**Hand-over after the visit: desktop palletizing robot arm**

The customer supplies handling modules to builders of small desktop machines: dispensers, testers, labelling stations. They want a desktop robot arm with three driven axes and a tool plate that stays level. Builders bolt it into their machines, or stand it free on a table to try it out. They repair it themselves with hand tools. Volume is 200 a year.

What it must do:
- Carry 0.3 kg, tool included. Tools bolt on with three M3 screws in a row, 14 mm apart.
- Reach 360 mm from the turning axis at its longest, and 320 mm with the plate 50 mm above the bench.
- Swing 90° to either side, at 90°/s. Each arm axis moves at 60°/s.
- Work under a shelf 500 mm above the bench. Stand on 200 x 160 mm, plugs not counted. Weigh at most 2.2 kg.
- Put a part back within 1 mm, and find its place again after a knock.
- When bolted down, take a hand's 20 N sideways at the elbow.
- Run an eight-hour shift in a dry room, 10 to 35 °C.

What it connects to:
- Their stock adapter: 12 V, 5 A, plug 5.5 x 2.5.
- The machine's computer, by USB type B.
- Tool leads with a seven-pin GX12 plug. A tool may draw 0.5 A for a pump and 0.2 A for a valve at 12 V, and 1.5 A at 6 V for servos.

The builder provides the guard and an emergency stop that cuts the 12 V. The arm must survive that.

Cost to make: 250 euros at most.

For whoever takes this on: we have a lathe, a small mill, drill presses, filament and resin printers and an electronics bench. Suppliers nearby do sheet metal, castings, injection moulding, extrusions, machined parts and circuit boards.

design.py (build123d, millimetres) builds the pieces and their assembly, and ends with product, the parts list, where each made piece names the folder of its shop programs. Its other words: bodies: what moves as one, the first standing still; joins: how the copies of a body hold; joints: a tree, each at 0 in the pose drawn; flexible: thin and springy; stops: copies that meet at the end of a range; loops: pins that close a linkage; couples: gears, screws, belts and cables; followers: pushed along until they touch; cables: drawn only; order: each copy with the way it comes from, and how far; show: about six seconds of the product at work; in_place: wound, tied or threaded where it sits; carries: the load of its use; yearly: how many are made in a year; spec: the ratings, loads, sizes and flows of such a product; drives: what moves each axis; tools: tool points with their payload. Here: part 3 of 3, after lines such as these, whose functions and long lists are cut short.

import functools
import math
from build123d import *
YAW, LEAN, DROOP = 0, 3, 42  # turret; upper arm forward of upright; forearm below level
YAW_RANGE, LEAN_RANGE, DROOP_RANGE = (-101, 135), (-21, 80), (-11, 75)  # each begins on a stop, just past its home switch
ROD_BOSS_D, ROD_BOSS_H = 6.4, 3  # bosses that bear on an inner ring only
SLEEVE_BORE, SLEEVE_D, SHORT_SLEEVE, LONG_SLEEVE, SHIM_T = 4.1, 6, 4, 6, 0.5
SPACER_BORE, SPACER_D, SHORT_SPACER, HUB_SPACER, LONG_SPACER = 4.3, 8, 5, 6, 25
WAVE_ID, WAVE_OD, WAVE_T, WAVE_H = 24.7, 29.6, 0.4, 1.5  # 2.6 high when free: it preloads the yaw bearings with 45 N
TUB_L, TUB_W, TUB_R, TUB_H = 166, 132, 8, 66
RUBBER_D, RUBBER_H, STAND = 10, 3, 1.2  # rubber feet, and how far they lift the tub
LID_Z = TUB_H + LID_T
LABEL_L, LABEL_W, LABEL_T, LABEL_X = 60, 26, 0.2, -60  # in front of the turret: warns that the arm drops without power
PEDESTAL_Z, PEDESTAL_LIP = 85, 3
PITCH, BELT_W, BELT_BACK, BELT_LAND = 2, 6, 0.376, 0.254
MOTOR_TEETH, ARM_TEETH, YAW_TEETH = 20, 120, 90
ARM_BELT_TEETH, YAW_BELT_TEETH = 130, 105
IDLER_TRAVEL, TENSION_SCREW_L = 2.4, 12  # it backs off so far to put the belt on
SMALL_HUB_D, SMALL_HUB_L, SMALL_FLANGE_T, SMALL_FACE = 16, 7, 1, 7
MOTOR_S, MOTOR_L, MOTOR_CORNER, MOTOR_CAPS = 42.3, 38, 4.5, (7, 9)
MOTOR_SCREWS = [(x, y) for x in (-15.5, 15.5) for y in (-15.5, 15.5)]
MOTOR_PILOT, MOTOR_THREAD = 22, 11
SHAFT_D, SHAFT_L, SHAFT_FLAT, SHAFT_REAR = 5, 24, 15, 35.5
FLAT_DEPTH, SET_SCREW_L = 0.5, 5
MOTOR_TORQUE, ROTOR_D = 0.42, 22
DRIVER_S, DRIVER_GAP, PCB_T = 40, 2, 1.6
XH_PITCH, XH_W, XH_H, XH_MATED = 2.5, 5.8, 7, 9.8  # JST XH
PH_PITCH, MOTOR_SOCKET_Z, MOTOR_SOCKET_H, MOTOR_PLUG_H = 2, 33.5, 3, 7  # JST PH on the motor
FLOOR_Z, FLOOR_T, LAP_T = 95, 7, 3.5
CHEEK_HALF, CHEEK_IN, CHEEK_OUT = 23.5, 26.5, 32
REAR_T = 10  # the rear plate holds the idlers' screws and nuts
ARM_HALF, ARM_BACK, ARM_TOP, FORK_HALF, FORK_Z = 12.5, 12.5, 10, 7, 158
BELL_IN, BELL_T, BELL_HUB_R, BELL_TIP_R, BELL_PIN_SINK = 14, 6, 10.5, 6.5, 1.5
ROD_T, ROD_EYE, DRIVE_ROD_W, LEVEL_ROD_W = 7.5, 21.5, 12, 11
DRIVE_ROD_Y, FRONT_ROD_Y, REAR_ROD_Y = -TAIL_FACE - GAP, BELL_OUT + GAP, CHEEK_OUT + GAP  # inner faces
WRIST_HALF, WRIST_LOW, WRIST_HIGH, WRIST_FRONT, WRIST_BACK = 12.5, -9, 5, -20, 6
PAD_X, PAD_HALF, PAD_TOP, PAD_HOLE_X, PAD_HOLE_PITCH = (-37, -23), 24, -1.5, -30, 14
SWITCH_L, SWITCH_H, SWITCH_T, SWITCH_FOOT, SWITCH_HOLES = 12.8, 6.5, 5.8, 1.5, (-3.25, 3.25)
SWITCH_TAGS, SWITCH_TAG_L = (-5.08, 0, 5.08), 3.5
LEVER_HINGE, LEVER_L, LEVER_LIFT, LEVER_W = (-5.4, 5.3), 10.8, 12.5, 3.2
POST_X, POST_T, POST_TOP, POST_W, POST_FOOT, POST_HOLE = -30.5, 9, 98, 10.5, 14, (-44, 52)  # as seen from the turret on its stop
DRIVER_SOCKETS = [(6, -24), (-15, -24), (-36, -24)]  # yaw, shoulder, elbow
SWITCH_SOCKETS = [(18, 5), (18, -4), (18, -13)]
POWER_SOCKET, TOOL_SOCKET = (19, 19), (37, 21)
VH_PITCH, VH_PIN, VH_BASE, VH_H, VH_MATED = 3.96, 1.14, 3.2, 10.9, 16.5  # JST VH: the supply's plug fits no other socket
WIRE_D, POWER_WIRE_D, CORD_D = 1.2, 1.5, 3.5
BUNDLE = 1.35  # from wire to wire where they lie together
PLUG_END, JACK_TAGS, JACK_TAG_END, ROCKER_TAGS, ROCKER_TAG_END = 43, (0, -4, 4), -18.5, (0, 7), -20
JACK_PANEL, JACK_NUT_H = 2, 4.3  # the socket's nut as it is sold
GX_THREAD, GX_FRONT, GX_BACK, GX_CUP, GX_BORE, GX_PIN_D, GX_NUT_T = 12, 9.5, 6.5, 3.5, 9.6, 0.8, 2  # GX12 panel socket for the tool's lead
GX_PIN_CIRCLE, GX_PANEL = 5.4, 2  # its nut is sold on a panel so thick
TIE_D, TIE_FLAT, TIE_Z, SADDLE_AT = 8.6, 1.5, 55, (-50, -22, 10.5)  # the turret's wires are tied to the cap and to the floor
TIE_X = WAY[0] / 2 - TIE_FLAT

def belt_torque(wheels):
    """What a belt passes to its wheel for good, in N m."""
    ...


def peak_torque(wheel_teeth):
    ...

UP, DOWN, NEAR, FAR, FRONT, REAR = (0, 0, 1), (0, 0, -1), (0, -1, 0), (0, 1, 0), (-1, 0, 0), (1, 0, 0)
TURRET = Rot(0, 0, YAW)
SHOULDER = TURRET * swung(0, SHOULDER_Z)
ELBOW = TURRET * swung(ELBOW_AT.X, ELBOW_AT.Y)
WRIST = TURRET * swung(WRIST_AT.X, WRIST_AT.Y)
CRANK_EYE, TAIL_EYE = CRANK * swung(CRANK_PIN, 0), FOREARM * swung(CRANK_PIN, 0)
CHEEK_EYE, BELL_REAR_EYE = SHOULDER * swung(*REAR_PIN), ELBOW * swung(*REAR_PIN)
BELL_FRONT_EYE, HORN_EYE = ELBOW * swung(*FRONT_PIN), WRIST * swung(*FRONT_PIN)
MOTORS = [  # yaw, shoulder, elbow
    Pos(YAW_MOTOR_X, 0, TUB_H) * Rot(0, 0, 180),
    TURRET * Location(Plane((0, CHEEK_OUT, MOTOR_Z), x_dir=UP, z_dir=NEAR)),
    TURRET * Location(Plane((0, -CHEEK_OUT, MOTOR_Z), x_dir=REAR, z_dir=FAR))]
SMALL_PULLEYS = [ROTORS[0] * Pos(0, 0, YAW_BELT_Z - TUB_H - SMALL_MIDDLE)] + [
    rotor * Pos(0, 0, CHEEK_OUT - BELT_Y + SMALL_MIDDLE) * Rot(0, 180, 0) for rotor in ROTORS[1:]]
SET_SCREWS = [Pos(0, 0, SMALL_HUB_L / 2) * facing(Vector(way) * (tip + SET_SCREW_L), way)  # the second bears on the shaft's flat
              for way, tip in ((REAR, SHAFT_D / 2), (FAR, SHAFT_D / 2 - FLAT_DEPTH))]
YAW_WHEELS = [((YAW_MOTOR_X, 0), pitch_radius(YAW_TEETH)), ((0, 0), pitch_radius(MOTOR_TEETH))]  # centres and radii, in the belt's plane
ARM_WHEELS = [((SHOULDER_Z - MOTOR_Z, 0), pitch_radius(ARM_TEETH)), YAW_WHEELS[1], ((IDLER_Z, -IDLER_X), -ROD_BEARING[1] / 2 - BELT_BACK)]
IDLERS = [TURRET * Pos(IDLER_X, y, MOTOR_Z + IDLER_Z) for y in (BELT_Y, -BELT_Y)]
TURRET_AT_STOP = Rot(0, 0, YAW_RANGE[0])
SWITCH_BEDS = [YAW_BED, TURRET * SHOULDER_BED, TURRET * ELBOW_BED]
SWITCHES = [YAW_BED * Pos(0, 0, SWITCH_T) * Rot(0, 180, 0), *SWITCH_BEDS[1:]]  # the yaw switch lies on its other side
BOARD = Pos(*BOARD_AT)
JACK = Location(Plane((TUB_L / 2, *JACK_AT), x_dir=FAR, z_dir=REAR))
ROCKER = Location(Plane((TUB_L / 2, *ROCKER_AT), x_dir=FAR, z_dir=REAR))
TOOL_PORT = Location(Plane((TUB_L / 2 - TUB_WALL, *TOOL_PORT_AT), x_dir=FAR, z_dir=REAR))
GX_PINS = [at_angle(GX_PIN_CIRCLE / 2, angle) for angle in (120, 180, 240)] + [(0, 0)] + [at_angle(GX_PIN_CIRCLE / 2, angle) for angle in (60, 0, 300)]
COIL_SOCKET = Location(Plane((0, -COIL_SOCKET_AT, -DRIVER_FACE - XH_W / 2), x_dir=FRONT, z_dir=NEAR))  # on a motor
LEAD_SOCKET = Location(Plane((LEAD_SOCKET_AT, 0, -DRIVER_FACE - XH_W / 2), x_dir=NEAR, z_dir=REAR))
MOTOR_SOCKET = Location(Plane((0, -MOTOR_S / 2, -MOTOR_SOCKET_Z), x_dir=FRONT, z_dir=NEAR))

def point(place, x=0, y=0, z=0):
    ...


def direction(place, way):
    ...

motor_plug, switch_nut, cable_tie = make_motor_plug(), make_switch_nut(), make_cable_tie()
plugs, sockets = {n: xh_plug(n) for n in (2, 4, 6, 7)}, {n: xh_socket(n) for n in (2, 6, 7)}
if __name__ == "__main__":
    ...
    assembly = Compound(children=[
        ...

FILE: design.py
        *[BOARD * Pos(x, y, PCB_T) * sockets[6] for x, y in DRIVER_SOCKETS],  # Six-way socket
        *[BOARD * Pos(x, y, PCB_T) * sockets[2] for x, y in SWITCH_SOCKETS],  # Two-way socket
        *[place * LEAD_SOCKET * plugs[6] for place in MOTORS],  # Six-way plug
        *[BOARD * Pos(x, y, PCB_T) * plugs[6] for x, y in DRIVER_SOCKETS],  # Six-way plug
        *[BOARD * Pos(x, y, PCB_T) * plugs[2] for x, y in SWITCH_SOCKETS],  # Two-way plug
        *[place * COIL_SOCKET * plugs[4] for place in MOTORS],  # Four-way plug
        *[place * MOTOR_SOCKET * motor_plug for place in MOTORS],  # Motor plug
    ])


# ======== The product
def copies(name, *numbers):
    return [f"{name}-{k}" for k in numbers]


def rings(name, *numbers):
    return copies(f"{name} bearing outer", *numbers) + copies(f"{name} bearing inner", *numbers)


def fours(name, *sets):
    return copies(name, *[4 * k - n for k in sets for n in (3, 2, 1, 0)])


def rotor(k):
    return [f"{name}-{k}" for name in ("Motor shaft", "Magnet", "Small pulley")] + copies("Set screw", 2 * k - 1, 2 * k)


def driver(k):
    return [f"Driver {name}-{k}" for name in ("board", "sockets", "display", "trimmer", "keys", "pins")]


def stator(k):
    return [f"{name}-{k}" for name in ("Motor", "Motor plug", "Four-way plug", "Six-way plug")] + driver(k) + fours("Driver spacer", k) + fours("Driver screw", k)


def switch(k):
    return [f"{name}-{k}" for name in ("Home switch", "Switch terminals", "Switch lever")]


def printed(colour, *names):
    return {name: {"folder": name.lower().replace(" ", "_"), "material": "PETG", "finish": colour} for name in names}


def unit(bought, material, **parts):
    """The parts of one bought unit, each with its finish and grams."""
    return {name.replace("_", " "): {"bought": bought, "material": material, "finish": finish, "grams": grams} for name, (finish, grams) in parts.items()}


def thread(male, d, pitch, start, end):
    return {"male": male, "d": d, "pitch": pitch, "from": list(start), "to": list(end)}


def hinge(name, on, moves, place, way, **more):
    return {"name": name, "type": "hinge", "on": on, "moves": moves, "at": list(point(place)), "axis": list(direction(place, way)), **more}


def put(names, way, travel, place=TURRET):
    return {"put": names, "from": list(direction(place, way)), "travel": travel}


def group(name, first, *steps):
    return {"group": name, "steps": [{"put": first}, *steps]}


def motor_steps(k):
    motor = MOTORS[k - 1]
    return group(f"motor {k}", [f"Motor-{k}", f"Motor shaft-{k}"],
                 put([f"Magnet-{k}"], DOWN, 10, motor), put(fours("Driver spacer", k), DOWN, 10, motor), put(driver(k), DOWN, 15, motor),
                 put(fours("Driver screw", k), DOWN, 45, motor), put([f"Motor plug-{k}", f"Four-way plug-{k}"], NEAR, 15, motor),
                 put([f"Small pulley-{k}"], UP, 30, motor),
                 *[put([f"Set screw-{2 * k - 1 + n}"], UP, 10, SMALL_PULLEYS[k - 1] * seat) for n, seat in enumerate(SET_SCREWS)])


def switch_steps(k):
    bed, pair = SWITCH_BEDS[k - 1], (2 * k - 1, 2 * k)
    return [put(copies("Switch screw", *pair), DOWN, 14, bed), put(switch(k), UP, 10, bed), put(copies("Switch nut", *pair), UP, 5, bed)]


def lead(colours, *stations, d=WIRE_D):
    """Wires side by side. A station is a body, a frame, and in that frame a point, a direction and the step from wire to wire."""
    def through(k):
        return [[body, list(point(place, *(Vector(at) + Vector(step) * k))), list(direction(place, way).normalized())] for body, place, at, way, step in stations]

    return [{"d": d, "finish": f"{colour} plastic", "through": through(k - (len(colours) - 1) / 2)} for k, colour in enumerate(colours)]


def along(way, pitch=BUNDLE):
    return Vector(way).normalized() * pitch


def in_turret(at, way, step):
    return "turret", TURRET, at, way, step


def in_base(at, way, step=(0, 0, 0)):
    return "base", Location(), at, way, step


def into_board(socket, mated=XH_MATED):
    """The last two stations of a lead that comes down into one of the controller's sockets."""
    return [("base", BOARD, (*socket, PCB_T + mated + rise), DOWN, along(REAR, XH_PITCH)) for rise in (6, 0)]


def from_driver(body, motor):
    """The driver's ways run V+, Gnd, Com, En, Stp, Dir from the end next to its coil socket; the first wire joins V+ to the controller's pin 1."""
    return body, motor * LEAD_SOCKET, (0, 0, XH_MATED), UP, along(FRONT, XH_PITCH)


def from_switch(body, place):
    return body, place, (SWITCH_TAGS[0] / 2, -SWITCH_FOOT - SWITCH_TAG_L, SWITCH_T / 2), NEAR, along(REAR, SWITCH_TAGS[2])

def in_bundle(layer, beside=0, order=1):
    """A lead's place among the turret's wires: down the spindle, round a loop that takes the twist and lets the lid lift 70, over the saddle."""
    x, y, z = SADDLE_AT
    course = [("turret", TURRET, (TIE_X, 0, high), DOWN, REAR) for high in (FLOOR_Z + 3, TIE_Z - 3)] + [("base", Location(), *station) for station in (
        ((8, -27, 31), (0.1, -1, -0.35), (1, 0, -0.3)), ((-22, -56, 20), (-1, 0, -0.2), (0, -0.6, -0.8)), ((x, y - 6, z), FAR, DOWN), ((x, y + 6, z), FAR, DOWN))]
    stations = []
    for body, place, at, way, under in course:
        wide = Vector(under).cross(Vector(way)).normalized()
        stations.append((body, place, Vector(at) + Vector(way).cross(wide).normalized() * layer + wide * beside, way, wide * BUNDLE * order))
    return stations


def through_spindle(layer, order):
    """A driver's lead passes between the turret's floor and its rear plate, and joins the bundle."""
    return [in_turret((x, 0, FLOOR_Z + FLOOR_T + 2 - layer), FRONT, along(FAR) * order) for x in (CHEEK_HALF + REAR_T + 1, TIE_X + 6)] + in_bundle(layer, 0, order)


COIL_WIRES, SWITCH_WIRES = ("red", "black", "blue", "green"), ("yellow", "black")
DRIVER_WIRES = ("white", "blue", "black", "white", "black", "red")  # 12 V, ground, 5 V, enable, step, direction: the red edge is the direction wire
TOOL_WIRES = ("red", "blue", "green", "yellow", "white", "orange", "black")
STEPPER = f"NEMA 17 stepper motor 42 x {MOTOR_L}, {MOTOR_TORQUE} N m, 1.5 A, 1.8 degrees, with rear shaft end"
DRIVER = "closed-loop stepper driver for NEMA 17, 12 to 24 V, 3 A, with magnetic encoder and display"
JACK_NAME = "DC barrel socket, panel 5.5 x 2.5, M12, 24 V 5 A"
SWITCH_NAME = "subminiature microswitch with lever, 13 x 6, 3 A, PCB"
ROCKER_NAME = "rectangular rocker switch 21 x 15, cut-out 19.2 x 13, 1-pole, 10 A"
TOOL_PORT_NAME = "GX aviation connector, 12 mm panel socket, 7 pins, 125 V, 3 A"
PULLEY_NAME = "timing pulley GT2, 20 teeth, 6 mm belt, bore 5"
AXES, WHEEL_TEETH = ("yaw", "shoulder", "elbow"), (YAW_TEETH, ARM_TEETH, ARM_TEETH)
BOARD_SOCKETS = ["USB socket-1", "Supply socket-1", "Seven-way socket-1", *copies("Six-way socket", 1, 2, 3), *copies("Two-way socket", 1, 2, 3)]

product = {
    "name": "Printed three-axis stepper arm",
    "yearly": 200,
    "pieces": {
        **printed("black plastic", "Tub", "Yaw wheel", "Spindle", "Spindle cap", "Bearing spacer", "Turret", "Near cheek", "Idler yoke", "Upper arm", "Hub guide",
                  "Spacer guide", "Forearm", "Bell crank", "Wrist", "Horn bush"),
        **printed("#e8242c plastic", "Lid", "Front plate", "Rear plate", "Lower hook", "Arm pulley", "Crank", "Drive rod", "Front rod", "Rear rod"),
        "Controller": {"folder": "controller", "material": "FR4", "finish": "green"},
        "Footing bar": {"folder": "footing_bar", "material": "steel", "finish": "zinc steel"},
        "Motor": {"bought": STEPPER, "material": "steel", "finish": "black paint", "grams": 215,
                  "threads": [thread(False, 3, 0.5, (x, y, 0), (x, y, -MOTOR_THREAD)) for x, y in MOTOR_SCREWS]},
        **unit(STEPPER, "steel", Motor_shaft=("steel", 65)),
        # sockets, display, trimmer, keys and pins are plastic, glass and metal on the board
        **unit(DRIVER, "FR4", Driver_board=("black plastic", 7), Driver_sockets=("#22b14c plastic", 1.5), Driver_display=("#1c222c plastic", 1),
               Driver_trimmer=("#1f6f6b plastic", 0.3), Driver_keys=("#e6dfb8 plastic", 0.4), Driver_pins=("zinc steel", 0.4)),
        "Insert": {"bought": "INSERT M3x5"}, "Bench insert": {"bought": "INSERT M4x6"}, "Dowel": {"bought": "ISO2338 3x10"},
        "Magnet": {"bought": "MAGNET 6x2"},  # magnetised across its diameter
        "Small pulley": {"bought": PULLEY_NAME, "material": "aluminium", "finish": "aluminium", "grams": 5.6, "threads": [
            thread(False, 3, 0.5, *[Vector(way) * r + Vector(0, 0, SMALL_HUB_L / 2) for r in (SMALL_HUB_D / 2, SHAFT_D / 2)]) for way in (REAR, FAR)]},
        "Set screw": {"bought": f"ISO4026 M3x{SET_SCREW_L}"}, "Tension screw": {"bought": f"ISO4026 M3x{TENSION_SCREW_L}"},
        "Rubber foot": {"bought": f"FOOT {RUBBER_D}x{RUBBER_H}"}, "Bumper": {"bought": f"FOOT {RUBBER_D}x{RUBBER_H}"},
        **unit(f"self-adhesive vinyl warning label {LABEL_L} x {LABEL_W}, printed: arm drops without power, keep hands clear", "PVC",
               Warning_label=("yellow plastic", 0.4)),
        **unit(f"timing belt round-tooth 2 mm, 6 wide, endless, {PITCH * YAW_BELT_TEETH} long, {YAW_BELT_TEETH} teeth", "rubber", Yaw_belt=("black rubber", 1.8)),
        **unit(f"timing belt round-tooth 2 mm, 6 wide, endless, {PITCH * ARM_BELT_TEETH} long, {ARM_BELT_TEETH} teeth", "rubber", Arm_belt=("black rubber", 2.2)),
        # each bearing's balls, cage and shields count to its outer ring
        "Yaw bearing outer": {"bought": "BEARING 6805"}, "Yaw bearing inner": {"bought": "BEARING 6805"},
        "Wave spring washer": {"bought": f"wave spring washer for bearing 6200, {WAVE_OD} x {WAVE_ID} x {WAVE_T}, 45 N", "material": "spring steel",
                               "finish": "bright steel", "grams": 0.66, "flexible": True},
        "Cable tie": {"bought": "cable tie 2.5 x 100, nylon, 80 N", "material": "pa66", "finish": "white plastic", "grams": 0.3, "flexible": True},
        **unit("flanged ball bearing F604ZZ, 4 x 12 x 4", "bearing steel 100Cr6", Pivot_bearing_outer=("steel", 1.9), Pivot_bearing_inner=("steel", 0.5)),
        **unit("ball bearing 633ZZ, 3 x 13 x 5", "bearing steel 100Cr6", Rod_bearing_outer=("steel", 2.5), Rod_bearing_inner=("steel", 0.8)),
        **unit(f"aluminium round spacer M4 x {LONG_SPACER}, plain, outside 8", "aluminium", Long_spacer=("aluminium", 2.4)),
        **unit(f"aluminium round spacer M4 x {HUB_SPACER}, plain, outside 8", "aluminium", Hub_spacer=("aluminium", 0.6)),
        **unit(f"steel compression limiter for M4, {SLEEVE_BORE} x {SLEEVE_D} x {SHORT_SLEEVE}", "steel", Short_sleeve=("zinc steel", 0.47)),
        **unit(f"steel compression limiter for M4, {SLEEVE_BORE} x {SLEEVE_D} x {LONG_SLEEVE}", "steel", Long_sleeve=("zinc steel", 0.71)),
        **unit(f"aluminium round spacer M4 x {SHORT_SPACER}, plain, outside 8", "aluminium", Short_spacer=("aluminium", 0.5)),
        **unit(f"aluminium round spacer M3 x {ROD_BOSS_H}, plain, outside 6", "aluminium", Rod_spacer=("aluminium", 0.2)),
        **unit("round spacer M3 x 2, bore 3.2, outside 6, nylon", "PA6", Driver_spacer=("white plastic", 0.05)),
        **unit(f"shim ring 4 x 8 x {SHIM_T}, steel, DIN 988", "steel", Shim=("steel", 0.15)),
        **unit("large or penny washer ISO7093 M3, 9 x 0.8, zinc steel", "steel", Slot_washer=("zinc steel", 0.35)),
        **unit("large or penny washer ISO7093 M3.5, 11 x 0.8, zinc steel", "steel", Horn_washer=("zinc steel", 0.5)),
        # Machine screws are class 8.8. M3 takes 0.2 N m, with threadlocker in motors and pulleys; the M4 axles clamp metal only, and take 1 N m.
        "Shoulder axle": {"bought": "pan head screw DIN 7985 M4 x 70, cross recess, 8.8, zinc steel", "material": "steel", "finish": "zinc steel", "grams": 6.5,
                          "threads": [thread(True, 4, 0.7, (0, 0, -30), (0, 0, -70))]},
        **{name: {"bought": standard, "finish": "zinc steel"} for name, standard in {
            "Elbow axle": "ISO7045 M4x40", "Wrist axle": "ISO7045 M4x30", "Axle nut": "ISO10511 M4", "Axle washer": "ISO7089 M4",
            "Rod pin": "ISO7045 M3x20", "Cheek pin": "ISO4017 M3x16", "Tail pin": "ISO7045 M3x25", "Long rod pin": "ISO7045 M3x30", "Rod nut": "ISO10511 M3",
            "Driver screw": "ISO4762 M3x35", "Yaw motor screw": "ISO7380 M3x10", "Arm motor screw": "ISO7380 M3x8", "Guide washer": "DIN137 M3", "Clamp washer": "ISO7089 M3",
            "Footing screw": "ISO7045 M3x12", "Lid screw": "ISO7045 M3x12", "Lid washer": "ISO7089 M3", "Turret screw": "ISO7380 M3x16", "Cap screw": "ISO4762 M3x30", "Cap nut": "ISO10511 M3",
            "Hub screw": "TAPPING 2.9x9.5", "Board screw": "TAPPING 2.9x9.5", "Plate screw": "TAPPING 2.2x9.5", "Rear screw": "TAPPING 2.2x16",
            "Tension nut": "ISO10511 M3", "Switch screw": "ISO4762 M1.6x12", "Switch nut": "ISO4032 M1.6"}.items()},
        **unit(SWITCH_NAME, "pbt", Home_switch=("black plastic", 0.45)),
        **unit(SWITCH_NAME, "stainless steel 304", Switch_lever=("steel", 0.1)),
        **unit(SWITCH_NAME, "brass", Switch_terminals=("brass", 0.07)),
        **unit(ROCKER_NAME, "pa66", Power_switch=("black plastic", 3), Power_switch_rocker=("black plastic", 1)),
        "Power socket": {"bought": JACK_NAME, "material": "PA6", "finish": "black plastic", "grams": 2, "threads": [thread(True, 12, 1, (0, 0, 0), (0, 0, -14))]},
        **unit(JACK_NAME, "brass", Power_socket_contacts=("nickel", 0.55)),
        "Power socket nut": {"bought": JACK_NAME, "material": "brass", "finish": "nickel", "grams": 2.07,
                             "threads": [thread(False, 12, 1, (0, 0, -JACK_PANEL), (0, 0, -JACK_PANEL - JACK_NUT_H))]},
        # the adapter, with its mains side and its own protection, lies beyond the end of the cord
        **unit("DC plug 5.5 x 2.5 on the cord of a 12 V 5 A adapter", "PVC", Power_plug=("black plastic", 6)),
        "Tool port": {"bought": TOOL_PORT_NAME, "material": "zinc alloy, nickel plated", "finish": "nickel", "grams": 5.2,
                      "threads": [thread(True, GX_THREAD, 1, (0, 0, 0), (0, 0, GX_FRONT))]},
        **unit(TOOL_PORT_NAME, "phenolic", Tool_port_insert=("black plastic", 0.6)),
        **unit(TOOL_PORT_NAME, "brass, silver plated", Tool_port_pins=("brass", 0.45)),
        "Tool port nut": {"bought": TOOL_PORT_NAME, "material": "brass, nickel plated", "finish": "nickel", "grams": 1,
                          "threads": [thread(False, GX_THREAD, 1, (0, 0, GX_PANEL), (0, 0, GX_PANEL + GX_NUT_T))]},
        **unit("JST VH header B2P-VH, 10 A", "PA6", Supply_socket=("white plastic", 0.6)),
        **unit("JST VH plug VHR-2N with crimp contacts, 10 A", "PA6", Supply_plug=("white plastic", 0.9)),
        **unit("JST XH header B7B-XH-A, 3 A", "PA6", **{"Seven-way_socket": ("white plastic", 0.6)}),
        **unit("JST XH plug XHP-7 with crimp contacts, 3 A", "PA6", **{"Seven-way_plug": ("white plastic", 0.8)}),
        **unit("USB type B socket, right angle, PCB", "brass", USB_socket=("zinc steel", 3)),
        **unit("JST XH header B6B-XH-A, 3 A", "PA6", **{"Six-way_socket": ("white plastic", 0.5)}),
        **unit("JST XH header B2B-XH-A, 3 A", "PA6", **{"Two-way_socket": ("white plastic", 0.2)}),
        **unit("JST XH plug XHP-6 with crimp contacts, 3 A", "PA6", **{"Six-way_plug": ("white plastic", 0.7)}),
        **unit("JST XH plug XHP-4 with crimp contacts, 3 A", "PA6", **{"Four-way_plug": ("white plastic", 0.5)}),
        **unit("JST XH plug XHP-2 with crimp contacts, 3 A", "PA6", **{"Two-way_plug": ("white plastic", 0.3)}),
        **unit("JST PH plug PHR-6 with crimp contacts, 2 A", "PA6", Motor_plug=("white plastic", 0.4))},
    "bodies": {
        "base": ["Tub-1"],
        "turret": ["Yaw wheel-1", "Spindle-1", "Spindle cap-1", "Turret-1", "Near cheek-1", "Front plate-1", "Rear plate-1", "Lower hook-1", "Bumper-1",
                   *stator(2), *stator(3), *fours("Arm motor screw", 1, 2), *fours("Clamp washer", 1, 2), *copies("Arm belt", 1, 2),
                   *copies("Idler yoke", 1, 2), *copies("Tension screw", 1, 2), *copies("Tension nut", 1, 2), *copies("Yaw bearing inner", 1, 2),
                   "Wave spring washer-1", *fours("Pivot bearing inner", 1), *copies("Rod bearing inner", 3, 7, 8), "Long spacer-1", "Hub spacer-1",
                   "Short spacer-1", "Hub guide-1", "Spacer guide-1", "Short sleeve-1", "Long sleeve-1", "Rod spacer-2", "Shoulder axle-1", "Axle washer-1",
                   "Axle nut-1", "Cheek pin-1", "Rod nut-3", *fours("Insert", 2), *fours("Turret screw", 1), *copies("Dowel", 1, 2, 7, 8),
                   *copies("Plate screw", *range(1, 7)), *fours("Rear screw", 1), *copies("Cap screw", 1, 2), *copies("Cap nut", 1, 2),
                   "Cable tie-1", *switch(2)[:2], *switch(3)[:2], *copies("Switch screw", 3, 4, 5, 6), *copies("Switch nut", 3, 4, 5, 6)],
        **{f"{axis} rotor": rotor(k) for k, axis in enumerate(AXES, 1)},
        "shoulder idler": ["Rod bearing outer-7"], "elbow idler": ["Rod bearing outer-8"],
        "upper arm": ["Upper arm-1", "Arm pulley-1", *copies("Pivot bearing outer", 1, 2), *copies("Dowel", 3, 4), *copies("Hub screw", 1, 2),
                      *copies("Pivot bearing inner", 5, 6, 9, 10), "Short spacer-2", "Spacer guide-2", *copies("Long sleeve", 2, 3), "Shim-1", "Elbow axle-1", "Axle nut-2"],
        "crank": ["Crank-1", "Arm pulley-2", *copies("Pivot bearing outer", 3, 4), *copies("Dowel", 5, 6), *copies("Hub screw", 3, 4),
                  "Rod pin-1", "Rod spacer-1", "Rod bearing inner-1", "Rod nut-1"],
        "forearm": ["Forearm-1", *copies("Pivot bearing outer", 5, 6, 7, 8), "Tail pin-1", "Rod bearing inner-2", "Rod nut-2"],
        "drive rod": ["Drive rod-1", *copies("Rod bearing outer", 1, 2)],
        "rear rod": ["Rear rod-1", *copies("Rod bearing outer", 3, 4)],
        "bell crank": ["Bell crank-1", *copies("Pivot bearing outer", 9, 10), "Long rod pin-1", "Rod pin-2", *copies("Rod bearing inner", 4, 5), *copies("Rod nut", 4, 5)],
        "front rod": ["Front rod-1", *copies("Rod bearing outer", 5, 6)],
        "wrist": ["Wrist-1", *copies("Pivot bearing inner", 7, 8), "Short spacer-3", "Spacer guide-3", "Short sleeve-2", "Long sleeve-4", "Wrist axle-1", "Axle nut-3",
                  "Long rod pin-2", "Horn washer-1", "Horn bush-1", "Rod bearing inner-6", "Rod nut-6"],
        **{f"{axis} switch lever": [f"Switch lever-{k}"] for k, axis in enumerate(AXES, 1)},
        "rocker": ["Power switch rocker-1"]},
    "joins": [
        *[[copy, host, "press"] for host, held in {
            "Tub-1": fours("Insert", 1, 3) + fours("Bench insert", 1), "Lid-1": copies("Yaw bearing outer", 1, 2), "Spindle-1": fours("Insert", 2) + copies("Dowel", 1, 2),
            "Turret-1": ["Short sleeve-1"], "Near cheek-1": ["Long sleeve-1"], "Idler yoke-1": ["Dowel-7"], "Idler yoke-2": ["Dowel-8"],
            "Arm pulley-1": ["Pivot bearing outer-1"], "Upper arm-1": ["Pivot bearing outer-2", *copies("Dowel", 3, 4), *copies("Long sleeve", 2, 3)],
            "Arm pulley-2": ["Pivot bearing outer-4"], "Crank-1": ["Pivot bearing outer-3", *copies("Dowel", 5, 6)],
            "Forearm-1": copies("Pivot bearing outer", 5, 6, 7, 8), "Bell crank-1": copies("Pivot bearing outer", 9, 10),
            "Drive rod-1": copies("Rod bearing outer", 1, 2), "Rear rod-1": copies("Rod bearing outer", 3, 4), "Front rod-1": copies("Rod bearing outer", 5, 6),
            "Wrist-1": ["Short sleeve-2", "Long sleeve-4"], "Power socket contacts-1": ["Power plug-1"], "Supply socket-1": ["Supply plug-1"],
            "Seven-way socket-1": ["Seven-way plug-1"], "Tool port-1": ["Tool port insert-1"]}.items() for copy in held],
        *[join for k in (1, 2, 3) for join in (
            [f"Magnet-{k}", f"Motor shaft-{k}", "glue"], [f"Motor plug-{k}", f"Motor-{k}", "press"], [f"Four-way plug-{k}", f"Driver sockets-{k}", "press"],
            [f"Six-way plug-{k}", f"Driver sockets-{k}", "press"], [f"Six-way plug-{k + 3}", f"Six-way socket-{k}", "press"])],
        *[[f"Two-way plug-{k}", f"Two-way socket-{k}", "press"] for k in (1, 2, 3)],
        *[[copy, "Controller-1", "solder"] for copy in BOARD_SOCKETS],
        *[[f"Rubber foot-{k}", f"Footing bar-{2 - k % 2}", "glue"] for k in (1, 2, 3, 4)], ["Bumper-1", "Rear plate-1", "glue"], ["Warning label-1", "Lid-1", "glue"],  # self-adhesive
        ["Power switch-1", "Tub-1", "snap"], ["Cable tie-1", "Spindle cap-1", "tie"], ["Cable tie-2", "Tub-1", "tie"]],
    # Each driven range begins on a stop and ends at the controller's limit. Belts and links run unguarded.
    "joints": [
        hinge("yaw", "base", "turret", Pos(0, 0, PEDESTAL_Z), UP, range=[a - YAW for a in YAW_RANGE]),
        # shoulder and elbow limit each other: the controller keeps 42 to 146 degrees between upper arm and forearm
        hinge("shoulder", "turret", "upper arm", SHOULDER, NEAR, range=[a - LEAN for a in LEAN_RANGE], after={"elbow": 26 - DROOP}),
        hinge("elbow", "turret", "crank", SHOULDER, NEAR, range=[a - DROOP for a in DROOP_RANGE], after={"shoulder": 32 - LEAN}),
        hinge("forearm pivot", "upper arm", "forearm", ELBOW, NEAR),
        hinge("drive rod pin", "crank", "drive rod", CRANK_EYE * Pos(0, DRIVE_ROD_Y - ROD_T / 2, 0), NEAR),
        hinge("rear rod pin", "turret", "rear rod", CHEEK_EYE * Pos(0, REAR_ROD_Y + ROD_T / 2, 0), NEAR),
        hinge("bell crank pivot", "upper arm", "bell crank", ELBOW * Pos(0, BELL_IN + BELL_T / 2, 0), NEAR),
        hinge("front rod pin", "bell crank", "front rod", BELL_FRONT_EYE * Pos(0, FRONT_ROD_Y + ROD_T / 2, 0), NEAR),
        hinge("wrist pivot", "forearm", "wrist", WRIST, NEAR),
        *[hinge(f"{axis} rotor", on, f"{axis} rotor", motor, UP) for axis, on, motor in zip(AXES, ("base", "turret", "turret"), MOTORS)],
        *[hinge(f"{axis} idler", "turret", f"{axis} idler", idler, NEAR) for axis, idler in zip(AXES[1:], IDLERS)],
        *[hinge(f"{axis} switch", on, f"{axis} switch lever", place * Pos(*LEVER_HINGE, SWITCH_T / 2), DOWN, range=[0, LEVER_LIFT - 2])
          for axis, on, place in zip(AXES, ("base", "turret", "turret"), SWITCHES)],
        hinge("power", "base", "rocker", ROCKER * Pos(0, 0, 1), NEAR, range=[0, 20])],
    "stops": [{"joint": axis, "at": ends[0] - drawn, "between": pair} for axis, ends, drawn, pair in zip(
        AXES, (YAW_RANGE, LEAN_RANGE, DROOP_RANGE), (YAW, LEAN, DROOP), (["Turret-1", "Lid-1"], ["Upper arm-1", "Rear plate-1"], ["Crank-1", "Rear plate-1"]))],
    "loops": [{"between": bodies, "at": list(point(eye, y=y)), "axis": list(direction(TURRET, NEAR))} for bodies, eye, y in (
        (["drive rod", "forearm"], TAIL_EYE, DRIVE_ROD_Y - ROD_T / 2), (["rear rod", "bell crank"], BELL_REAR_EYE, REAR_ROD_Y + ROD_T / 2),
        (["front rod", "wrist"], HORN_EYE, FRONT_ROD_Y + ROD_T / 2))],
    "couples": [
        *[{"follows": f"{axis} rotor", "drive": axis, "between": [f"Small pulley-{k}", wheel], "belt": loop} for k, (axis, wheel, loop) in enumerate(
            zip(AXES, ("Yaw wheel-1", "Arm pulley-1", "Arm pulley-2"), ("Yaw belt-1", "Arm belt-1", "Arm belt-2")), 1)],
        *[{"follows": f"{axis} idler", "drive": axis, "between": [f"Rod bearing outer-{k + 6}", f"Arm pulley-{k}"], "belt": f"Arm belt-{k}", "crossed": True}
          for k, axis in enumerate(AXES[1:], 1)]],
    "followers": [{"joint": f"{axis} switch", "between": [f"Switch lever-{k}", cam], "toward": -1}
                  for k, (axis, cam) in enumerate(zip(AXES, ("Turret-1", "Upper arm-1", "Crank-1")), 1)],
    # peak is the motor's holding torque through the belt; rated is what the belt passes for good, which is less than the motor keeps at speed
    "drives": [{"joint": axis, "by": [f"Motor-{k}", f"Motor shaft-{k}"], "rated": belt_torque(wheels),
                "peak": peak_torque(teeth), "speed": speed} for k, (axis, teeth, wheels, speed) in enumerate(
        zip(AXES, WHEEL_TEETH, (YAW_WHEELS, ARM_WHEELS, ARM_WHEELS), (90, 60, 60)), 1)],
    # it stands by itself on its footing; until braking at full reach is tested on that, it is to be bolted down by the bench inserts
    #   with the full payload more than 260 from the yaw axis
    "tools": [{"on": "Wrist-1", "at": list(point(WRIST, PAD_HOLE_X, 0, WRIST_LOW)), "payload_kg": 0.3}],
    # Rails: 12 V, 5 A from the adapter, by the barrel socket, the rocker switch (it cuts all drives) and the controller's J7; a 3 A fuse for the drivers;
    #   5 V, 0.1 A from the controller's regulator, for the processor, the USB bridge and the drivers' inputs;
    #   12 V, 2 A for the tool, behind a fuse of its own, and from that 6 V, 1.5 A by a step-down converter.
    # Yaw, shoulder and elbow motor, 1.5 A a phase: each on its own 3 A driver by a four-wire lead; the encoder is on that driver.
    # Drivers, about 0.8 A in all at work and 0.9 A each when stalled: six-wire leads (12 V, ground, 5 V, enable, step, direction) from the controller's J1, J2 and J3.
    #   They stay enabled while the processor resets.
    # Home switches of yaw, shoulder and elbow: two-wire leads to the inputs J4, J5 and J6.
    # Tool: seven wires (12 V, pump 0.5 A and valve 0.2 A switched to ground, two servo signals, 6 V, ground) from J10 to the port in the rear wall.
    #   Each tool brings its own lead, which is tied along the levelling rods.
    # No brakes, fans or stop button: without power the arm drops, onto the table or the shoulder's bumper, so it is parked before it is switched off.
    "cables": [
        *[wire for body, motor in zip(("base", "turret", "turret"), MOTORS) for wire in lead(
            COIL_WIRES, (body, motor * MOTOR_SOCKET, (0, 0, MOTOR_PLUG_H), UP, along(REAR, -1.5 * PH_PITCH)),
            (body, motor, (0, -32, -MOTOR_SOCKET_Z), NEAR, along(REAR, 2.8)), (body, motor, (0, -37.5, -39), DOWN, along(REAR, 2.6)),
            (body, motor * COIL_SOCKET, (0, 0, XH_MATED + 7.7), DOWN, along(REAR, -XH_PITCH)),
            (body, motor * COIL_SOCKET, (0, 0, XH_MATED), DOWN, along(REAR, -XH_PITCH)))],
        *lead(DRIVER_WIRES, from_driver("base", MOTORS[0]), in_base((2, -14, 14), (-0.1, -1, -0.3), along((-0.7, 0, 0.7), 1.5)), in_base((-12, -39, 10), FRONT, along((0, 0.5, 1), 1.5)),
               in_base((-23, -22, 14), (0.2, 1, 0.3), along((0.6, -0.4, 0.8), 1.5)), in_base((-10, -6, 30), (0.4, 0.5, 1), along((1, 0, -0.4), 1.7)),
               in_base((-5, 2.5, 39), FAR, along(REAR, 2)), *into_board(DRIVER_SOCKETS[0])),
        *lead(DRIVER_WIRES, from_driver("turret", MOTORS[1]), in_turret((8, 63, 163), (0.8, -0.6, 0), along((-0.6, -0.8, 0))), in_turret((38, 45, 135), (0.4, -0.3, -1), along((-1, -0.6, -0.2))),
               in_turret((46, 18, 106), (0, -1, -0.2), along(FRONT)), *through_spindle(-BUNDLE / 2, 1),
               in_base((-44, -5, 24), (0.6, 0, 1), along((0.75, -0.45, -0.45), 1.6)), in_base((-33, -1, 38), (0.6, 0.8, 0.1), along((0.7, -0.6, 0), 1.8)), *into_board(DRIVER_SOCKETS[1])),
        *lead(DRIVER_WIRES, from_driver("turret", MOTORS[2]), in_turret((41, -65, 118), (0, 1, -0.3), along((0, -0.3, -1), 1.8)),
               in_turret((46, -22, 105), (0, 1, -0.15), along((-1, 0, -0.2))), *through_spindle(BUNDLE / 2, -1),
               in_base((-54, 0, 22), (0.1, 0, 1), along((-0.3, -1, 0), 1.5)), in_base((-56, 4.5, 55), (-0.2, 1, -0.1), along((1, -0.2, 0.5), 2.2)), *into_board(DRIVER_SOCKETS[2])),
        *lead(SWITCH_WIRES, from_switch("base", SWITCHES[0]), *[("base", TURRET_AT_STOP, (*POST_HOLE, z), DOWN, along((-0.6, 0.8, 0), 2)) for z in (LID_Z + 2, TUB_H - 1)],
               in_base((40, 46, 57), (-1, 0.4, -0.1), along(FAR)), in_base((-18, 56, 54), FRONT, along(FAR)), in_base((-30, 46, 50), NEAR, along(FRONT)),
               in_base((-10, 38, 42), (1, 0, -0.3), along((0, -1, 1))), *into_board(SWITCH_SOCKETS[0])),
        *lead(SWITCH_WIRES, from_switch("turret", SWITCHES[1]), in_turret((-18.5, 5.5, 128), DOWN, along((-1, 0.5, 0), 2)), in_turret((-5, 4, 112), (1, -0.2, -0.7), along(FAR)),
               *in_bundle(-2.1, BUNDLE), in_base((-49, -10, 22), (0, -0.2, 1), along(REAR)), in_base((-44, -9, 44), (0.5, 0.5, 1), along(REAR)), in_base((-22, 10, 52), (1, 1, 0), along((1, -1, 0))), *into_board(SWITCH_SOCKETS[1])),
        *lead(SWITCH_WIRES, from_switch("turret", SWITCHES[2]), in_turret((12, -12.8, 129), (-0.1, 0.3, -1), along(REAR, 2)), in_turret((9, -6, 114), (-0.4, 0.4, -1), along((0.5, 1, 0.2))),
               *in_bundle(-2.1, -BUNDLE), in_base((-52, -10, 22), (0, -0.2, 1), along(REAR)), in_base((-46, -12, 46), (0.5, 0.3, 1), along(REAR)), in_base((-22, 3, 55), (1, 0.8, 0), along((1, -1, 0))), *into_board(SWITCH_SOCKETS[2])),
        *lead(["red"], ("base", JACK, (0, JACK_TAGS[0], JACK_TAG_END), DOWN, (0, 0, 0)), in_base((53, -33, 33), DOWN), in_base((60, -8, 11), FAR),
               in_base((57, 21, 13), (-0.1, 1, 0.6)), in_base((55, 29, 36), (0, 0.3, 1)), ("base", ROCKER, (ROCKER_TAGS[0], 0, ROCKER_TAG_END), UP, (0, 0, 0)), d=POWER_WIRE_D),
        *lead(["red"], ("base", ROCKER, (ROCKER_TAGS[1], 0, ROCKER_TAG_END), DOWN, (0, 0, 0)), in_base((22, 50, 47), FRONT),
               *into_board((POWER_SOCKET[0] - VH_PITCH / 2, POWER_SOCKET[1]), VH_MATED), d=POWER_WIRE_D),
        *lead(["black"], ("base", JACK, (0, JACK_TAGS[1], JACK_TAG_END), DOWN, (0, 0, 0)), in_base((56, -33, 31), DOWN), in_base((54, -8, 9), FAR),
               in_base((52, 34, 12), (0, 1, 0.3)), in_base((47, 54, 30), (-0.4, 0.2, 1)), in_base((24, 53, 44), FRONT),
               *into_board((POWER_SOCKET[0] + VH_PITCH / 2, POWER_SOCKET[1]), VH_MATED), d=POWER_WIRE_D),
        *[wire for k, (colour, (x, y)) in enumerate(zip(TOOL_WIRES, GX_PINS), -3) for wire in lead(
            [colour], ("base", TOOL_PORT, (x, y, -GX_BACK - GX_CUP), DOWN, (0, 0, 0)), in_base((54 + x / 2, 43 + x / 2, 27 + y), (-1, 0.8, 0.7)),
            in_base((38 + k, 48 + x / 2, 39 - k * BUNDLE), (-1, 0.4, 0)), *into_board((TOOL_SOCKET[0] + k * XH_PITCH, TOOL_SOCKET[1])))],
        *lead(["black"], ("base", JACK, (0, 0, PLUG_END), UP, (0, 0, 0)), in_base((180, -42, 24), (1, -0.3, -0.6)), in_base((240, -70, CORD_D / 2), (1, -0.5, 0)), d=CORD_D)],
    # The turret is built and wired on the lid, with finished leads whose plugs go down the spindle; then they are plugged in, and the lid is shut.
    "order": [
        group("tub", ["Tub-1"], put(fours("Insert", 1), UP, 10), put(fours("Bench insert", 1), DOWN, 10),
              *[step for k, way in ((1, NEAR), (2, FAR)) for step in (
                  put(copies("Insert", k + 8, k + 10), way, 10), put([f"Footing bar-{k}"], way, 15), put(copies("Footing screw", k, k + 2), way, 20))],
              put(fours("Rubber foot", 1), DOWN, 10)), {"put": ["@tub"]},
        group("controller", ["Controller-1"], put(BOARD_SOCKETS, UP, 15)),
        {"put": ["@controller"], "path": [[0, -3, 0], [0, 0, TUB_H]]}, put(fours("Board screw", 1), UP, TUB_H),
        put(["Power socket-1", "Power socket contacts-1"], UP, 25, JACK), put(["Power socket nut-1"], DOWN, 20, JACK),
        {"put": ["Tool port-1", "Tool port insert-1", "Tool port pins-1"], "path": [[-15, 0, 0], [0, 0, TUB_H]]}, put(["Tool port nut-1"], UP, 15, TOOL_PORT),
        put(["Power switch-1", "Power switch rocker-1"], UP, 25, ROCKER),
        put(["Supply plug-1", "Seven-way plug-1"], UP, TUB_H),
        motor_steps(1), motor_steps(2), motor_steps(3),
        group("yaw wheel", ["Spindle-1"], put(fours("Insert", 2) + copies("Dowel", 1, 2) + copies("Cap nut", 1, 2), UP, 15), put(["Yaw wheel-1"], UP, 20)),
        group("turret", ["Turret-1"], put(["@motor 2"], FAR, 35), put(fours("Clamp washer", 1), NEAR, 5), put(fours("Arm motor screw", 1), NEAR, 15)),
        group("near cheek", ["Near cheek-1"], put(["@motor 3"], NEAR, 35), put(fours("Clamp washer", 2), FAR, 5), put(fours("Arm motor screw", 2), FAR, 15)),
        *[group(f"idler {k}", [f"Idler yoke-{k}"], put(rings("Rod", k + 6), FRONT, 15), put([f"Dowel-{k + 6}"], FAR, 15)) for k in (1, 2)],
        group("rear plate", ["Rear plate-1"], put(["Lower hook-1"], REAR, 10), put(copies("Plate screw", 5, 6), FRONT, 30), *switch_steps(2), *switch_steps(3),
              put(["Bumper-1"], UP, 10), put(copies("Tension nut", 1, 2), FRONT, 20), put(["@idler 1"], FRONT, 15), put(["@idler 2"], FRONT, 15)),
        group("lid", ["Lid-1"], put(rings("Yaw", 2), UP, 40), put(["Bearing spacer-1"], UP, 30), put(rings("Yaw", 1), UP, 30), *switch_steps(1), put(["Warning label-1"], UP, 10),
              put(["@motor 1"], DOWN, 35), put(fours("Slot washer", 1), UP, 30), put(fours("Guide washer", 1), UP, 30), put(copies("Yaw motor screw", 3, 4), UP, 30),
              put(["@yaw wheel"], UP, 40), put(["Wave spring washer-1"], DOWN, 8), put(["Spindle cap-1"], DOWN, 8), put(copies("Cap screw", 1, 2), DOWN, 40),
              {"put": ["Yaw belt-1"], "in_place": "wound"}, put(copies("Yaw motor screw", 1, 2), UP, 30),
              put(["@turret"], UP, 20), put(["@near cheek"], NEAR, 40), put(fours("Turret screw", 1), UP, 100),
              *[put([f"Six-way plug-{k}"], REAR, 12, motor) for k, motor in enumerate(MOTORS, 1)],
              put(["@rear plate"], REAR, 65), put(fours("Rear screw", 1), REAR, 20), {"put": ["Cable tie-1"], "in_place": "tied"}),
        put(copies("Six-way plug", 4, 5, 6) + copies("Two-way plug", 1, 2, 3), UP, TUB_H), {"put": ["Cable tie-2"], "in_place": "tied"},
        put(["@lid"], UP, TUB_H), put(fours("Lid washer", 1), UP, 10), put(fours("Lid screw", 1), UP, 20), put(["Cheek pin-1"], NEAR, 25),
        group("far pulley", ["Arm pulley-1"], put(rings("Pivot", 1), FAR, 10)),
        group("near pulley", ["Arm pulley-2"], put(rings("Pivot", 4), NEAR, 10)),
        group("crank", ["Crank-1"], put(rings("Pivot", 3), FAR, 10), put(copies("Dowel", 5, 6) + ["Spacer guide-1"], NEAR, 15), put(["Short spacer-1"], NEAR, 15),
              put(["@near pulley"], NEAR, 15), put(copies("Hub screw", 3, 4), NEAR, 15)),
        group("upper arm", ["Upper arm-1"], put(rings("Pivot", 2), NEAR, 10), put(copies("Dowel", 3, 4) + ["Long spacer-1"], FAR, 35),
              put(["@far pulley"], FAR, 15), put(copies("Hub screw", 1, 2), FAR, 15), put(["Hub guide-1"], NEAR, 10), put(["Hub spacer-1"], NEAR, 10), put(["@crank"], NEAR, 10)),
        put(["@upper arm"], UP, 65),
        {"put": copies("Arm belt", 1, 2), "in_place": "wound"},
        put(["Short sleeve-1"], FAR, 10), put(["Long sleeve-1"], NEAR, 10),
        put(["Shoulder axle-1"], FAR, 80), put(["Axle washer-1"], NEAR, 15), put(["Axle nut-1"], NEAR, 15),
        put(copies("Tension screw", 1, 2), REAR, 15),
        group("drive rod", ["Drive rod-1"], put(rings("Rod", 1), FAR, 10), put(rings("Rod", 2), NEAR, 10), put(["Rod spacer-1"], NEAR, 10)),
        group("forearm", ["Forearm-1"], put(rings("Pivot", 5, 7), FAR, 10), put(copies("Spacer guide", 2, 3), NEAR, 15), put(copies("Short spacer", 2, 3), NEAR, 15),
              put(rings("Pivot", 6, 8), NEAR, 10), put(["Tail pin-1"], FAR, 30), put(["@drive rod"], NEAR, 20), put(["Rod nut-2"], NEAR, 15)),
        put(["@forearm"], UP, 45), put(["Long sleeve-2"], FAR, 10), put(["Long sleeve-3"], NEAR, 10), put(["Rod pin-1"], FAR, 25), put(["Rod nut-1"], NEAR, 15),
        group("bell crank", ["Bell crank-1"], put(rings("Pivot", 9), NEAR, 10), put(rings("Pivot", 10), FAR, 10), put(["Long rod pin-1", "Rod pin-2"], NEAR, 40),
              put(["Elbow axle-1"], FAR, 45), put(["Shim-1"], NEAR, 35)),
        put(["@bell crank"], FAR, 40), put(["Axle nut-2"], NEAR, 15),
        group("rear rod", ["Rear rod-1"], put(rings("Rod", 3, 4), FAR, 10)),
        put(["Rod spacer-2"], FAR, 25), put(["@rear rod"], FAR, 25), put(copies("Rod nut", 3, 4), FAR, 15),
        group("wrist", ["Wrist-1"], put(["Horn washer-1"], NEAR, 10), put(["Long rod pin-2"], NEAR, 35), put(["Horn bush-1"], FAR, 30)),
        put(["@wrist"], FRONT, 40), put(["Short sleeve-2"], FAR, 10), put(["Long sleeve-4"], NEAR, 10), put(["Axle nut-3"], FAR, 15), put(["Wrist axle-1"], NEAR, 35),
        group("front rod", ["Front rod-1"], put(rings("Rod", 5, 6), FAR, 10)),
        put(["@front rod"], FAR, 25), put(copies("Rod nut", 5, 6), FAR, 15),
        put(["Front plate-1"], FRONT, 20), put(fours("Plate screw", 1), FRONT, 15), put(["Power plug-1"], UP, 15, JACK)],
    "show": [
        {"move": {"yaw": 30, "shoulder": 52, "elbow": 30}, "seconds": 1.4},
        {"move": {"shoulder": 20, "elbow": -2}, "seconds": 0.9},
        {"move": {"yaw": -45}, "seconds": 1.3},
        {"move": {"shoulder": 55, "elbow": 28}, "seconds": 0.9},
        {"move": {"yaw": 0, "shoulder": 0, "elbow": 0}, "seconds": 1.4}],
    "carries": [{"on": ["Wrist-1"], "newtons": 3}],
    "spec": {"grams": 2100, "volts": 12, "watts": 52, "mates": [["Turret-1", "NEMA 17"], ["Near cheek-1", "NEMA 17"], ["Lid-1", "NEMA 17"]],
             # each stop takes its motor's holding torque; a hand knocks the elbow aside, with the base bolted down
             "loads": [*[{"joint": axis, "newton_metres": peak_torque(teeth)} for axis, teeth in zip(AXES, WHEEL_TEETH)],
                       {"on": "Upper arm-1", "newtons": 20, "way": list(direction(TURRET, FAR)), "at": list(point(ELBOW, y=-ARM_HALF))}]},
}
